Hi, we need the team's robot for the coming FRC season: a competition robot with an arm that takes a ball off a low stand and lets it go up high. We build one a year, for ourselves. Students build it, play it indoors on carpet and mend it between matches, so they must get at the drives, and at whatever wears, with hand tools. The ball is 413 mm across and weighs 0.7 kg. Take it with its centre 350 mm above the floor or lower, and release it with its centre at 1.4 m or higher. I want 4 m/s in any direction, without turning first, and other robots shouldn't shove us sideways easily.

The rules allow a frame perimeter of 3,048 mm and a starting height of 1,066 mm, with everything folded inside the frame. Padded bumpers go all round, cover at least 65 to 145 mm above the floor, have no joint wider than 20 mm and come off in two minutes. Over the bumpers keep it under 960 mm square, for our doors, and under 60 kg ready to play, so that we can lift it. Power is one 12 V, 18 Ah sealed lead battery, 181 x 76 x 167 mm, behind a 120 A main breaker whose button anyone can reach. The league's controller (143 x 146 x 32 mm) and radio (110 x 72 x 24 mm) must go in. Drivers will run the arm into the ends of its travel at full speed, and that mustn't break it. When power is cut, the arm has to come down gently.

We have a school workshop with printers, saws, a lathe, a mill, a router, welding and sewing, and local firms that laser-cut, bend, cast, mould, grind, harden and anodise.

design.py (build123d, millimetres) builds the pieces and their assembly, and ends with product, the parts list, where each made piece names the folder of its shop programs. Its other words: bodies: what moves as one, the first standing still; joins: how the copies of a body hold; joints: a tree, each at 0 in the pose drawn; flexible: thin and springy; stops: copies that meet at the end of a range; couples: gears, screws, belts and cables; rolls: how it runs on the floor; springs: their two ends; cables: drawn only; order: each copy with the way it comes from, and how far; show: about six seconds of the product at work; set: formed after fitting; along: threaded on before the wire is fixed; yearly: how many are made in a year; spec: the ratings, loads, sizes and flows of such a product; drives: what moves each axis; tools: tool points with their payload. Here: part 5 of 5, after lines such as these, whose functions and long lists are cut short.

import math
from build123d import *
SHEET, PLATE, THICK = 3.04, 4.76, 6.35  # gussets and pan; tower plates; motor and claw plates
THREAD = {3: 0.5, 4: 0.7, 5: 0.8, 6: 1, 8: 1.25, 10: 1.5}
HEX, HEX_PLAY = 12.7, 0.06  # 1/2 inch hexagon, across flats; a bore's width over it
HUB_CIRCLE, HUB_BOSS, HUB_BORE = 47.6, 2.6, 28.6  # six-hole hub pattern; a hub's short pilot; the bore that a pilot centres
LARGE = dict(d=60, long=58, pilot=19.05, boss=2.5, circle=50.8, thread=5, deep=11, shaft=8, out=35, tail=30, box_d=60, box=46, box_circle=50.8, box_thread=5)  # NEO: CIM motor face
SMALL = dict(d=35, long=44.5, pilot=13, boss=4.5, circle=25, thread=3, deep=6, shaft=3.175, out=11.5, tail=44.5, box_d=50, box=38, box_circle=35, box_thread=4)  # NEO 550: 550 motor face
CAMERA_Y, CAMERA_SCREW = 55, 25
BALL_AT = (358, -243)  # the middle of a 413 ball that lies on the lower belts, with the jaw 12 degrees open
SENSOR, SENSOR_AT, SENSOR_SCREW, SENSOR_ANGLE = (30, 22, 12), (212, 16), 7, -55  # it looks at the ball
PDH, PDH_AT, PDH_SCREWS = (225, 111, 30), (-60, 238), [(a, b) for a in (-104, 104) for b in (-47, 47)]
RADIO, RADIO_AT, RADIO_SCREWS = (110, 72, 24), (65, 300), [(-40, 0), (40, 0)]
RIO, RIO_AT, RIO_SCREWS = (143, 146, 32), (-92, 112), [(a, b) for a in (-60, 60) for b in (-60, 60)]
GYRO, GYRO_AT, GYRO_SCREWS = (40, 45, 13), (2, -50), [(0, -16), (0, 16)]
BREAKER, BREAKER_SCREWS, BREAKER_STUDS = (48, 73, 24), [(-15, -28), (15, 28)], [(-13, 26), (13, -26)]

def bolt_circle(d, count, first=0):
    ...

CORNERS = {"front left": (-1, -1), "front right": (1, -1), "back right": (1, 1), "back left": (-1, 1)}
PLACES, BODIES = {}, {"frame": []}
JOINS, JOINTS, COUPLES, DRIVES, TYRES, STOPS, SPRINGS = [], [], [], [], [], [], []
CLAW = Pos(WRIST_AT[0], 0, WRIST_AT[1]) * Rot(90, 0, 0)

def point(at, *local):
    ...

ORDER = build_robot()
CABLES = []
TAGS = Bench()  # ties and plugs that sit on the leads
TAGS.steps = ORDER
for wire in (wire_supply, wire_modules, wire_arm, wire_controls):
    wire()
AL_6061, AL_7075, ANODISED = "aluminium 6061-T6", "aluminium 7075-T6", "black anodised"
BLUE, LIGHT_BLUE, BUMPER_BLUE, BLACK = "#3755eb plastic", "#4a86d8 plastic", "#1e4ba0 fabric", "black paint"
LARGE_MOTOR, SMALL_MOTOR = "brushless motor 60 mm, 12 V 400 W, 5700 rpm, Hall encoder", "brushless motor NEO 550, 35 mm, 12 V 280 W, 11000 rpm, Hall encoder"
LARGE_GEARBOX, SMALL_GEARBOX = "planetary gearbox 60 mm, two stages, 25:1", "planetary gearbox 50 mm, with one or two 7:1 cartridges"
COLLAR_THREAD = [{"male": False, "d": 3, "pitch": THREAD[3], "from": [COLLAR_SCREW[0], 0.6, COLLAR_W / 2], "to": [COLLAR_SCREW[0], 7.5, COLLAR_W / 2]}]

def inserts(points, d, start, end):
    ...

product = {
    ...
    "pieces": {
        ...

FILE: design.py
        "Encoder magnet": {"bought": "diametric magnet 6.35 x 12.7", "finish": "nickel", "grams": 3},
        # tower
        "Upright": {"folder": "upright", "material": AL_6061, "finish": "aluminium"},
        "Tower plate": {"folder": "tower_plate", "material": AL_6061, "finish": "aluminium"},
        "Fork": {"folder": "fork", "material": AL_6061, "finish": "aluminium"},
        "Knee bracket": {"folder": "knee_bracket", "material": AL_6061, "finish": "aluminium"},
        "Tower brace": {"folder": "tower_brace", "material": AL_6061, "finish": "aluminium"},
        "Fork plug": {"folder": "fork_plug", "material": "PETG", "finish": BLUE},
        "Stop block": {"folder": "stop_block", "material": "PETG", "finish": LIGHT_BLUE},
        "Near tray": {"folder": "near_tray", "material": "PC", "finish": "clear"},
        "Far tray": {"folder": "far_tray", "material": "PC", "finish": "clear"},
        "Hub panel": {"folder": "hub_panel", "material": "PC", "finish": "clear"},
        "Breaker plate": {"folder": "breaker_plate", "material": AL_6061, "finish": "aluminium"},
        "Crush sleeve M5": {"folder": "crush_sleeve_m5", "material": AL_6061, "finish": "aluminium"},
        "Crush sleeve M6": {"folder": "crush_sleeve_m6", "material": AL_6061, "finish": "aluminium"},
        "Shoulder post": {"folder": "shoulder_post", "material": AL_7075, "finish": "aluminium"},
        "Buffer": {"bought": "polyurethane rubber sleeve 15.6 x 30 x 13, 90 A", "finish": "black rubber", "material": "rubber"},
        # arm
        "Upper arm tube": {"folder": "upper_arm_tube", "material": AL_6061, "finish": "aluminium"},
        "Far upper arm tube": {"folder": "far_upper_arm_tube", "material": AL_6061, "finish": "aluminium"},
        "Forearm tube": {"folder": "forearm_tube", "material": AL_6061, "finish": "aluminium"},
        "Far forearm tube": {"folder": "far_forearm_tube", "material": AL_6061, "finish": "aluminium"},
        "Shoulder axle": {"folder": "shoulder_axle", "material": AL_7075, "finish": ANODISED},
        "Upper arm tie": {"folder": "upper_arm_tie", "material": AL_6061, "finish": "aluminium"},
        "Forearm tie": {"folder": "forearm_tie", "material": AL_6061, "finish": "aluminium"},
        "Shoulder spacer": {"folder": "shoulder_spacer", "material": AL_6061, "finish": "aluminium"},
        "Elbow spacer": {"folder": "elbow_spacer", "material": AL_6061, "finish": "aluminium"},
        "Shoulder lever": {"folder": "shoulder_lever", "material": AL_6061, "finish": ANODISED},
        "Elbow lever": {"folder": "elbow_lever", "material": AL_6061, "finish": ANODISED},
        "Elbow post": {"folder": "elbow_post", "material": AL_7075, "finish": "aluminium"},
        "Axle sleeve": {"folder": "axle_sleeve", "material": AL_6061, "finish": "aluminium"},
        "Axle washer": {"bought": "thick washer DIN 7349, 10.5 x 25 x 4", "finish": "zinc steel", "material": "mild steel S235"},
        "Elbow motor plate": {"folder": "elbow_motor_plate", "material": AL_6061, "finish": "aluminium"},
        "Wrist motor plate": {"folder": "wrist_motor_plate", "material": AL_6061, "finish": "aluminium"},
        "Arm sprocket": {"folder": "arm_sprocket", "material": AL_7075, "finish": ANODISED},
        "Wrist sprocket": {"folder": "wrist_sprocket", "material": AL_7075, "finish": ANODISED},
        "Elbow shaft": {"folder": "elbow_shaft", "material": "alloy steel 42CrMo4", "finish": "blackened steel"},
        "Wrist shaft": {"folder": "wrist_shaft", "material": AL_7075, "finish": "aluminium"},
        "Shaft cap": {"folder": "shaft_cap", "material": "PETG", "finish": BLUE},
        "Wire guard": {"folder": "wire_guard", "material": "PC", "finish": "clear"},
        "Shoulder bush": {"bought": "flanged bronze bush 22.2 x 28.6 x 57.15", "finish": "bronze", "material": "sintered bronze"},
        "Small sprocket": {"bought": "sprocket 04C, 14 teeth, 1/2 inch hexagon bore, hardened", "finish": "blackened steel", "material": "steel C45", "threads": [{"male": False, "d": 4, "pitch": THREAD[4], "from": [0, 10.8, 7.4], "to": [0, HEX / 2, 7.4]}]},
        "Shoulder chain": {"bought": "roller chain 04CH-1 (25H, heavy plates, 1.08 kN working load), simplex, 86 pitches, with turnbuckle", "finish": "blackened steel", "flexible": True, "grams": 104},
        "Elbow chain": {"bought": "roller chain 04CH-1 (25H, heavy plates, 1.08 kN working load), simplex, 106 pitches, with turnbuckle", "finish": "blackened steel", "flexible": True, "grams": 126},
        "Wrist chain": {"bought": "roller chain 04CH-1 (25H, heavy plates, 1.08 kN working load), simplex, 96 pitches, with turnbuckle", "finish": "blackened steel", "flexible": True, "grams": 115},
        "Hex hub": {"bought": "hub with two pilots, 1/2 inch hexagon bore, six M5 on 47.6", "finish": "aluminium", "material": AL_7075, "threads": inserts(bolt_circle(HUB_CIRCLE, 6), 5, 0, THICK)},
        "Thin hex spacer": {"bought": "spacer 1/16 inch, 1/2 inch hexagon bore", "finish": "black plastic", "material": "acetal (POM)"},
        "Thick hex spacer": {"bought": "spacer 3/16 inch, 1/2 inch hexagon bore", "finish": "black plastic", "material": "acetal (POM)"},
        "Shaft collar": {"bought": "clamping collar, 1/2 inch hexagon bore", "finish": "aluminium", "material": AL_6061, "threads": COLLAR_THREAD},
        "Teal collar": {"bought": "clamping collar, 1/2 inch hexagon bore, anodised", "finish": "#1c7f8c paint", "material": AL_6061, "threads": COLLAR_THREAD},
        # claw
        "Claw plate": {"folder": "claw_plate", "material": "PC", "finish": "clear"},
        "Jaw plate": {"folder": "jaw_plate", "material": "PC", "finish": "clear"},
        "Claw bar": {"folder": "claw_bar", "material": AL_6061, "finish": "aluminium"},
        "Claw rod": {"folder": "claw_rod", "material": AL_7075, "finish": "aluminium"},
        "Wrist rod": {"folder": "wrist_rod", "material": "alloy steel 42CrMo4", "finish": "blackened steel"},
        "Jaw rod": {"folder": "jaw_rod", "material": AL_6061, "finish": "aluminium"},
        "Jaw spring": {"folder": "jaw_spring", "material": "spring steel", "finish": "blackened steel"},
        "Rod buffer": {"bought": "polyurethane rubber sleeve 11.6 x 25 x 25.4, 90 A", "finish": "black rubber", "material": "rubber"},
        "Claw panel": {"folder": "claw_panel", "material": "PC", "finish": "clear"},
        "Long roller shaft": {"folder": "long_roller_shaft", "material": AL_7075, "finish": "aluminium"},
        "Middle roller shaft": {"folder": "middle_roller_shaft", "material": AL_7075, "finish": "aluminium"},
        "Short roller shaft": {"folder": "short_roller_shaft", "material": AL_7075, "finish": "aluminium"},
        "Jaw roller shaft": {"folder": "jaw_roller_shaft", "material": AL_7075, "finish": "aluminium"},
        "Belt drum": {"folder": "belt_drum", "material": "PA12", "finish": "black plastic"},
        "Roller pulley": {"folder": "roller_pulley", "material": "PA12", "finish": "black plastic"},
        "Claw gear": {"folder": "claw_gear", "material": "PA12", "finish": "#8f8060 plastic"},
        "Panel tape": {"bought": "blue vinyl edging tape, self-adhesive", "finish": "#2447c9 plastic", "material": "PVC"},
        "Lip tape": {"bought": "blue vinyl edging tape, self-adhesive", "finish": "#2447c9 plastic", "material": "PVC"},
        "Tab tape": {"bought": "blue vinyl edging tape, self-adhesive", "finish": "#2447c9 plastic", "material": "PVC"},
        "Green wheel": {"bought": "compliant wheel, 2 inch, 35 A, 1/2 inch hexagon bore", "finish": "#5faa32 plastic", "material": "TPU"},
        "Black wheel": {"bought": "roller wheel, 3 inch, 60 A tread, 1/2 inch hexagon bore", "finish": "black rubber", "material": "PC"},
        # belts
        "Drive belt": {"bought": "timing belt round-tooth 5 mm, 9 wide, endless, 320 long, 64 teeth", "finish": "black rubber", "material": "rubber", "flexible": True},
        "Steering belt": {"bought": "timing belt round-tooth 5 mm, 9 wide, endless, 390 long, 78 teeth", "finish": "black rubber", "material": "rubber", "flexible": True},
        "Roller motor belt": {"bought": "timing belt round-tooth 5 mm, 9 wide, endless, 315 long, 63 teeth", "finish": "black rubber", "material": "rubber", "flexible": True},
        "Reverser belt": {"bought": "timing belt round-tooth 5 mm, 9 wide, endless, 265 long, 53 teeth", "finish": "black rubber", "material": "rubber", "flexible": True},
        "Lower jaw belt": {"bought": "timing belt round-tooth 5 mm, 15 wide, endless, 575 long, 115 teeth", "finish": "black rubber", "material": "rubber", "flexible": True},
        "Upper jaw belt": {"bought": "timing belt round-tooth 5 mm, 15 wide, endless, 375 long, 75 teeth", "finish": "#35339a plastic", "material": "rubber", "flexible": True},
        "Jaw tip belt": {"bought": "timing belt round-tooth 5 mm, 9 wide, endless, 310 long, 62 teeth", "finish": "black rubber", "material": "rubber", "flexible": True},
        # motors and gearboxes
        "Large motor": {"bought": LARGE_MOTOR, "finish": BLACK, "grams": 400, "threads": inserts(bolt_circle(LARGE["circle"], 4, 45), LARGE["thread"], 0, -LARGE["deep"])},
        "Large motor rotor": {"bought": LARGE_MOTOR, "finish": "steel", "material": "steel C45"},
        "Large gearbox": {"bought": LARGE_GEARBOX, "finish": BLACK, "grams": 400},
        "Large gearbox input": {"bought": LARGE_GEARBOX, "finish": "steel", "material": "steel C45"},
        "Large gearbox output": {"bought": LARGE_GEARBOX, "finish": "steel", "material": "steel C45"},
        "Small motor": {"bought": SMALL_MOTOR, "finish": BLACK, "grams": 140, "threads": inserts(bolt_circle(SMALL["circle"], 4, 45), SMALL["thread"], 0, -SMALL["deep"])},
        "Small motor rotor": {"bought": SMALL_MOTOR, "finish": "steel", "material": "steel C45"},
        "Small gearbox": {"bought": SMALL_GEARBOX, "finish": BLACK, "grams": 210},
        "Small gearbox input": {"bought": SMALL_GEARBOX, "finish": "steel", "material": "steel C45"},
        "Small gearbox output": {"bought": SMALL_GEARBOX, "finish": "steel", "material": "steel C45"},
        "Motor adapter": {"bought": "adapter plate for a 550 motor, 50 mm", "finish": BLACK, "material": AL_6061, "threads": inserts(bolt_circle(SMALL["box_circle"], 4, 45), SMALL["box_thread"], THICK, 0)},
        # bearings
        "Main bearing outer ring": {"bought": "four-point thin-section bearing 88.9 x 101.6 x 6.35, sealed", "finish": "steel", "grams": 45},
        "Main bearing inner ring": {"bought": "four-point thin-section bearing 88.9 x 101.6 x 6.35, sealed", "finish": "steel", "grams": 40},
        "Wheel bearing outer ring": {"bought": "BEARING 608", "finish": "steel"},
        "Wheel bearing inner ring": {"bought": "BEARING 608", "finish": "steel"},
        "Pinion bearing outer ring": {"bought": "flanged ball bearing F688-2Z, 8 x 16 x 5", "finish": "steel", "grams": 2.8},
        "Pinion bearing inner ring": {"bought": "flanged ball bearing F688-2Z, 8 x 16 x 5", "finish": "steel", "grams": 1.4},
        "Column bearing outer ring": {"bought": "flanged ball bearing F6800-2Z, 10 x 19 x 5", "finish": "steel", "grams": 4},
        "Column bearing inner ring": {"bought": "flanged ball bearing F6800-2Z, 10 x 19 x 5", "finish": "steel", "grams": 2},
        "Hex bearing outer ring": {"bought": "flanged ball bearing FR8-2Z, 1/2 inch hexagon bore", "finish": "steel", "grams": 15},

        "Hex bearing inner ring": {"bought": "flanged ball bearing FR8-2Z, 1/2 inch hexagon bore", "finish": "steel", "grams": 7},
        # electrics
        "Battery": {"bought": "sealed lead battery 12 V 18 Ah", "finish": "#77797d plastic", "grams": 5750, "material": "ABS"},
        "Plus post": {"bought": "sealed lead battery 12 V 18 Ah", "finish": "red plastic", "grams": 8},
        "Minus post": {"bought": "sealed lead battery 12 V 18 Ah", "finish": "black plastic", "grams": 8},
        "Plus boot": {"bought": "battery terminal boot for 6 AWG, red", "finish": "red rubber", "material": "rubber"},
        "Minus boot": {"bought": "battery terminal boot for 6 AWG, black", "finish": "black rubber", "material": "rubber"},
        "Battery strap": {"bought": "hook-and-loop strap 25 x 600", "finish": "black fabric", "material": "fabric", "flexible": True},
        "Battery plug": {"bought": "two-pole battery plug SB50, mated pair, 120 A", "finish": "#b04a72 plastic", "grams": 70, "material": "PC"},
        "Shoulder lead plug": {"bought": "three-pole plug Powerpole PP45, mated pair, 45 A", "finish": "#1d3d6e plastic", "grams": 14, "material": "PC"},
        "Roller lead plug": {"bought": "three-pole plug MR60, mated pair, 30 A", "finish": "#e2c419 plastic", "grams": 8, "material": "PA6"},
        "Main breaker": {"bought": "main breaker 120 A 12 V with stop button", "finish": "black plastic", "grams": 120, "material": "bakelite", "threads": inserts(BREAKER_SCREWS, 4, 0, 8)},
        "Breaker button": {"bought": "main breaker 120 A 12 V with stop button", "finish": "red plastic", "grams": 2},
        "Stud boot": {"bought": "stud terminal boot, 1/4 inch, for 6 AWG", "finish": "red rubber", "material": "rubber"},
        "Distribution hub": {"bought": "power distribution hub 12 V, twenty ways with 40 A breakers or 5 to 10 A fuses, CAN", "finish": "black plastic", "grams": 400, "material": "ABS", "threads": inserts(PDH_SCREWS, 4, 0, 8)},
        "Hub terminals": {"bought": "power distribution hub 12 V, twenty ways with 40 A breakers or 5 to 10 A fuses, CAN", "finish": "#e0661c plastic", "grams": 55},
        "Hub breakers": {"bought": "power distribution hub 12 V, twenty ways with 40 A breakers or 5 to 10 A fuses, CAN", "finish": "black plastic", "grams": 35},
        "Motor controller": {"bought": "brushless motor controller 12 V 60 A, CAN", "finish": "#dcd8d2 plastic", "grams": 75, "material": "ABS"},
        "Main controller": {"bought": "robot controller roboRIO 12 V 10 W", "finish": "#5d6064 plastic", "grams": 340, "material": "ABS", "threads": inserts(RIO_SCREWS, 4, 0, 8)},
        "Tether socket": {"bought": "USB-B socket with lead, self-adhesive", "finish": "black plastic", "grams": 12, "material": "ABS"},
        "Gyro": {"bought": "inertial sensor, CAN, 12 V 0.5 W", "finish": "black plastic", "grams": 25, "material": "ABS", "threads": inserts(GYRO_SCREWS, 4, 0, 8)},
        "Radio": {"bought": "robot radio 6 GHz, 12 V 8 W", "finish": BLACK, "grams": 200, "material": AL_6061, "threads": inserts(RADIO_SCREWS, 4, 0, 8)},
        "Camera": {"bought": "vision camera, Ethernet, 12 V 4 W", "finish": "black plastic", "grams": 95, "material": "ABS", "threads": inserts([(14, -CAMERA_SCREW), (14, CAMERA_SCREW)], 4, 0, 8)},
        "Distance sensor": {"bought": "time-of-flight distance sensor 5 V 0.2 W", "finish": "black plastic", "grams": 9, "material": "ABS", "threads": inserts([(-SENSOR_SCREW, 0), (SENSOR_SCREW, 0)], 3, 0, 8)},
        "Shaft encoder": {"bought": "through-bore absolute encoder 5 V, 1/2 inch hexagon", "finish": "black plastic", "grams": 20, "material": "ABS"},
        "Shaft encoder hub": {"bought": "through-bore absolute encoder 5 V, 1/2 inch hexagon", "finish": "black plastic", "grams": 4},
        "Encoder ring": {"bought": "magnetic code ring 60 x 35", "finish": BLACK, "grams": 40},
        "Encoder reader": {"bought": "absolute ring encoder head 5 V", "finish": "black plastic", "grams": 8, "material": "ABS"},
        "Signal lamp": {"bought": "signal lamp 22 mm, LED, 12 V", "finish": "black plastic", "grams": 18, "threads": [{"male": True, "d": 22, "pitch": 1.5, "from": [0, 0, 0], "to": [0, 0, -15]}]},
        "Signal lamp lens": {"bought": "signal lamp 22 mm, LED, 12 V", "finish": "#ff5a1e plastic", "grams": 5},
        "Lamp nut": {"bought": "panel nut M22 x 1.5", "finish": "black plastic", "grams": 2, "threads": [{"male": False, "d": 22, "pitch": 1.5, "from": [0, 0, 0], "to": [0, 0, 5]}]},
        # fasteners
        "Pan cable tie": {"bought": "cable tie 4.8 x 200, nylon, 220 N", "finish": "black plastic", "material": "PA6", "flexible": True},
        "Tube cable tie": {"bought": "cable tie 4.8 x 250, nylon, 220 N", "finish": "white plastic", "material": "PA6", "flexible": True},
        "Stay cable tie": {"bought": "cable tie 4.8 x 200, nylon, 220 N", "finish": "white plastic", "material": "PA6", "flexible": True},
        "Stay lead tie": {"bought": "cable tie 4.8 x 120, nylon, 220 N", "finish": "black plastic", "material": "PA6", "flexible": True},
        "Lead tie": {"bought": "cable tie 4.8 x 200, nylon, 220 N", "finish": "white plastic", "material": "PA6", "flexible": True},
        "Sleeve tie": {"bought": "cable tie 4.8 x 120, nylon, 220 N", "finish": "white plastic", "material": "PA6", "flexible": True},
        "Tether tie": {"bought": "cable tie 4.8 x 120, nylon, 220 N", "finish": "white plastic", "material": "PA6", "flexible": True},
        "Blind rivet": {"bought": "steel blind rivet 5 x 12, dome, zinc steel, grip 6 to 8", "finish": "zinc steel", "material": "mild steel S235", "set": True},
        "Circlip 28": {"bought": "shaft circlip DIN 471 28 x 1.5, groove 26.6 x 1.6", "finish": "blackened steel", "material": "spring steel", "flexible": True},
        "Circlip 8": {"bought": "shaft circlip DIN 471 8 x 0.8, groove 7.6 x 0.9", "finish": "blackened steel", "material": "spring steel", "flexible": True},
        "Circlip 10": {"bought": "shaft circlip DIN 471 10 x 1, groove 9.6 x 1.1", "finish": "blackened steel", "material": "spring steel", "flexible": True},
        "Circlip 12": {"bought": "shaft circlip DIN 471 12 x 1, groove 11.5 x 1.1", "finish": "blackened steel", "material": "spring steel", "flexible": True},
        "Staple": {"bought": "staple 140/8, crown 10.6 x leg 8, flat wire", "finish": "zinc steel", "material": "mild steel S235"},
        "Thumb nut": {"bought": "wing knob M5 with neck and brass insert, 49 high", "finish": "red plastic", "grams": 8, "threads": inserts([(0, 0)], 5, 0, 12)},
        "Wood screw": {"bought": "WOOD 4x16"},
        "Tapping screw": {"bought": "TAPPING 4.2x13"},
        "Pan screw M4x30, nylon patch": {"bought": "ISO7045 M4x30"},
        "Thin nut M5": {"bought": "ISO4035 M5"},
        "Set screw M3x3, nylon patch": {"bought": "ISO4026 M3x3"},
        "Set screw M4x4, nylon patch": {"bought": "ISO4026 M4x4"},
        "Lock nut M5": {"bought": "ISO7040 M5"},
        "Lock nut M8": {"bought": "ISO7040 M8"},
        "Button screw M3x12, nylon patch": {"bought": "ISO7380 M3x12", "finish": "blackened steel"},
        "Button screw M4x10, nylon patch": {"bought": "ISO7380 M4x10", "finish": "blackened steel"},
        "Button screw M4x12, nylon patch": {"bought": "ISO7380 M4x12", "finish": "blackened steel"},
        "Button screw M4x16, nylon patch": {"bought": "ISO7380 M4x16", "finish": "blackened steel"},
        "Button screw M5x8, nylon patch": {"bought": "ISO7380 M5x8", "finish": "blackened steel"},
        "Button screw M5x12, nylon patch": {"bought": "ISO7380 M5x12", "finish": "blackened steel"},
        "Button screw M5x16, nylon patch": {"bought": "ISO7380 M5x16", "finish": "blackened steel"},
        "Button screw M5x16": {"bought": "ISO7380 M5x16", "finish": "blackened steel"},
        "Button screw M5x40": {"bought": "ISO7380 M5x40", "finish": "zinc steel"},
        "Button screw M5x45, nylon patch": {"bought": "ISO7380 M5x45", "finish": "zinc steel"},
        "Button screw M5x60": {"bought": "ISO7380 M5x60", "finish": "blackened steel"},
        "Button screw M6x16, nylon patch": {"bought": "ISO7380 M6x16", "finish": "blackened steel"},
        "Button screw M6x40, nylon patch": {"bought": "ISO7380 M6x40", "finish": "zinc steel"},
        "Cap screw M3x8, nylon patch": {"bought": "ISO4762 M3x8", "finish": "blackened steel"},
        "Cap screw M3x12, nylon patch": {"bought": "ISO4762 M3x12", "finish": "blackened steel"},
        "Cap screw M4x10, nylon patch": {"bought": "ISO4762 M4x10", "finish": "blackened steel"},
        "Cap screw M4x30, nylon patch": {"bought": "ISO4762 M4x30", "finish": "blackened steel"},
        "Cap screw M4x35, nylon patch": {"bought": "ISO4762 M4x35", "finish": "blackened steel"},
        "Cap screw M4x50, nylon patch": {"bought": "ISO4762 M4x50", "finish": "blackened steel"},
        "Cap screw M5x12, nylon patch": {"bought": "ISO4762 M5x12", "finish": "blackened steel"},
        "Cap screw M5x60, nylon patch": {"bought": "ISO4762 M5x60", "finish": "blackened steel"},
        "Cap screw M5x60": {"bought": "ISO4762 M5x60", "finish": "blackened steel"},
        "Cap screw M5x65": {"bought": "ISO4762 M5x65", "finish": "blackened steel"},
        "Cap screw M5x65, nylon patch": {"bought": "ISO4762 M5x65", "finish": "blackened steel"},
        "Cap screw M5x70": {"bought": "ISO4762 M5x70", "finish": "blackened steel"},
        "Cap screw M5x85": {"bought": "ISO4762 M5x85", "finish": "blackened steel"},
        "Cap screw M8x85": {"bought": "ISO4762 M8x85", "finish": "blackened steel"},
        "Cap screw M10x25, nylon patch": {"bought": "ISO4762 M10x25", "finish": "blackened steel"},
    },
    "bodies": BODIES,
    "joins": JOINS,
    "joints": JOINTS,
    "couples": COUPLES,
    "stops": STOPS,
    "springs": SPRINGS,
    "drives": DRIVES,
    "tools": [{"on": "Claw plate-2", "at": point(CLAW, *BALL_AT, 0), "payload_kg": 0.7}],
    "rolls": {"along": [1, 0, 0], "wheels": TYRES},
    # Supply: one 12 V rail from the 18 Ah battery, through its plug and the 120 A main breaker, whose red button stops every drive (6 AWG), to the hub.
    # The hub gives each of the thirteen motor controllers 40 A (12 AWG): four wheel, four steering, two shoulder, elbow, wrist and roller motors,
    # each with three phases and a Hall lead from its controller. It gives the main controller 10 A, and radio, camera and gyro 5 A each (18 AWG).
    # The main controller gives 5 V, 2 A to the shoulder, elbow and wrist encoders, and 12 V to the lamp; the camera reaches it by Ethernet through the radio, the tether socket by USB.
    # Each steering encoder hangs on its steering controller's 5 V data port, the distance sensor on the roller controller's.
    # One CAN pair runs from the main controller through the gyro and the thirteen motor controllers to the hub, which ends it.
    # There are no brakes and no fans: the controllers short the arm's motors when they are not driven, and the arm sinks onto its buffers.
    "cables": CABLES,
    "order": ORDER,
    "show": [
        {"move": {f"{corner} steering": 180 for corner in CORNERS}, "seconds": 0.6},
        {"move": {"elbow": 60}, "seconds": 0.6},
        {"move": {"elbow": 90, "wrist": 140}, "seconds": 1},
        {"move": {"roll": -300, "lower root roller": 1440, "jaw": 12}, "seconds": 1.1},
        {"move": {"shoulder": -90, "elbow": 110, "wrist": 130}, "seconds": 1.2},
        {"move": {"lower root roller": 0, "jaw": 0}, "seconds": 0.5},
        {"move": {"shoulder": 0, "elbow": 60, "wrist": 0}, "seconds": 1},
        {"move": {"elbow": 0, "roll": 0}, "seconds": 0.6},
    ],
    "spec": {"grams": 48000, "size": [870, 870, None], "volts": 12},
}
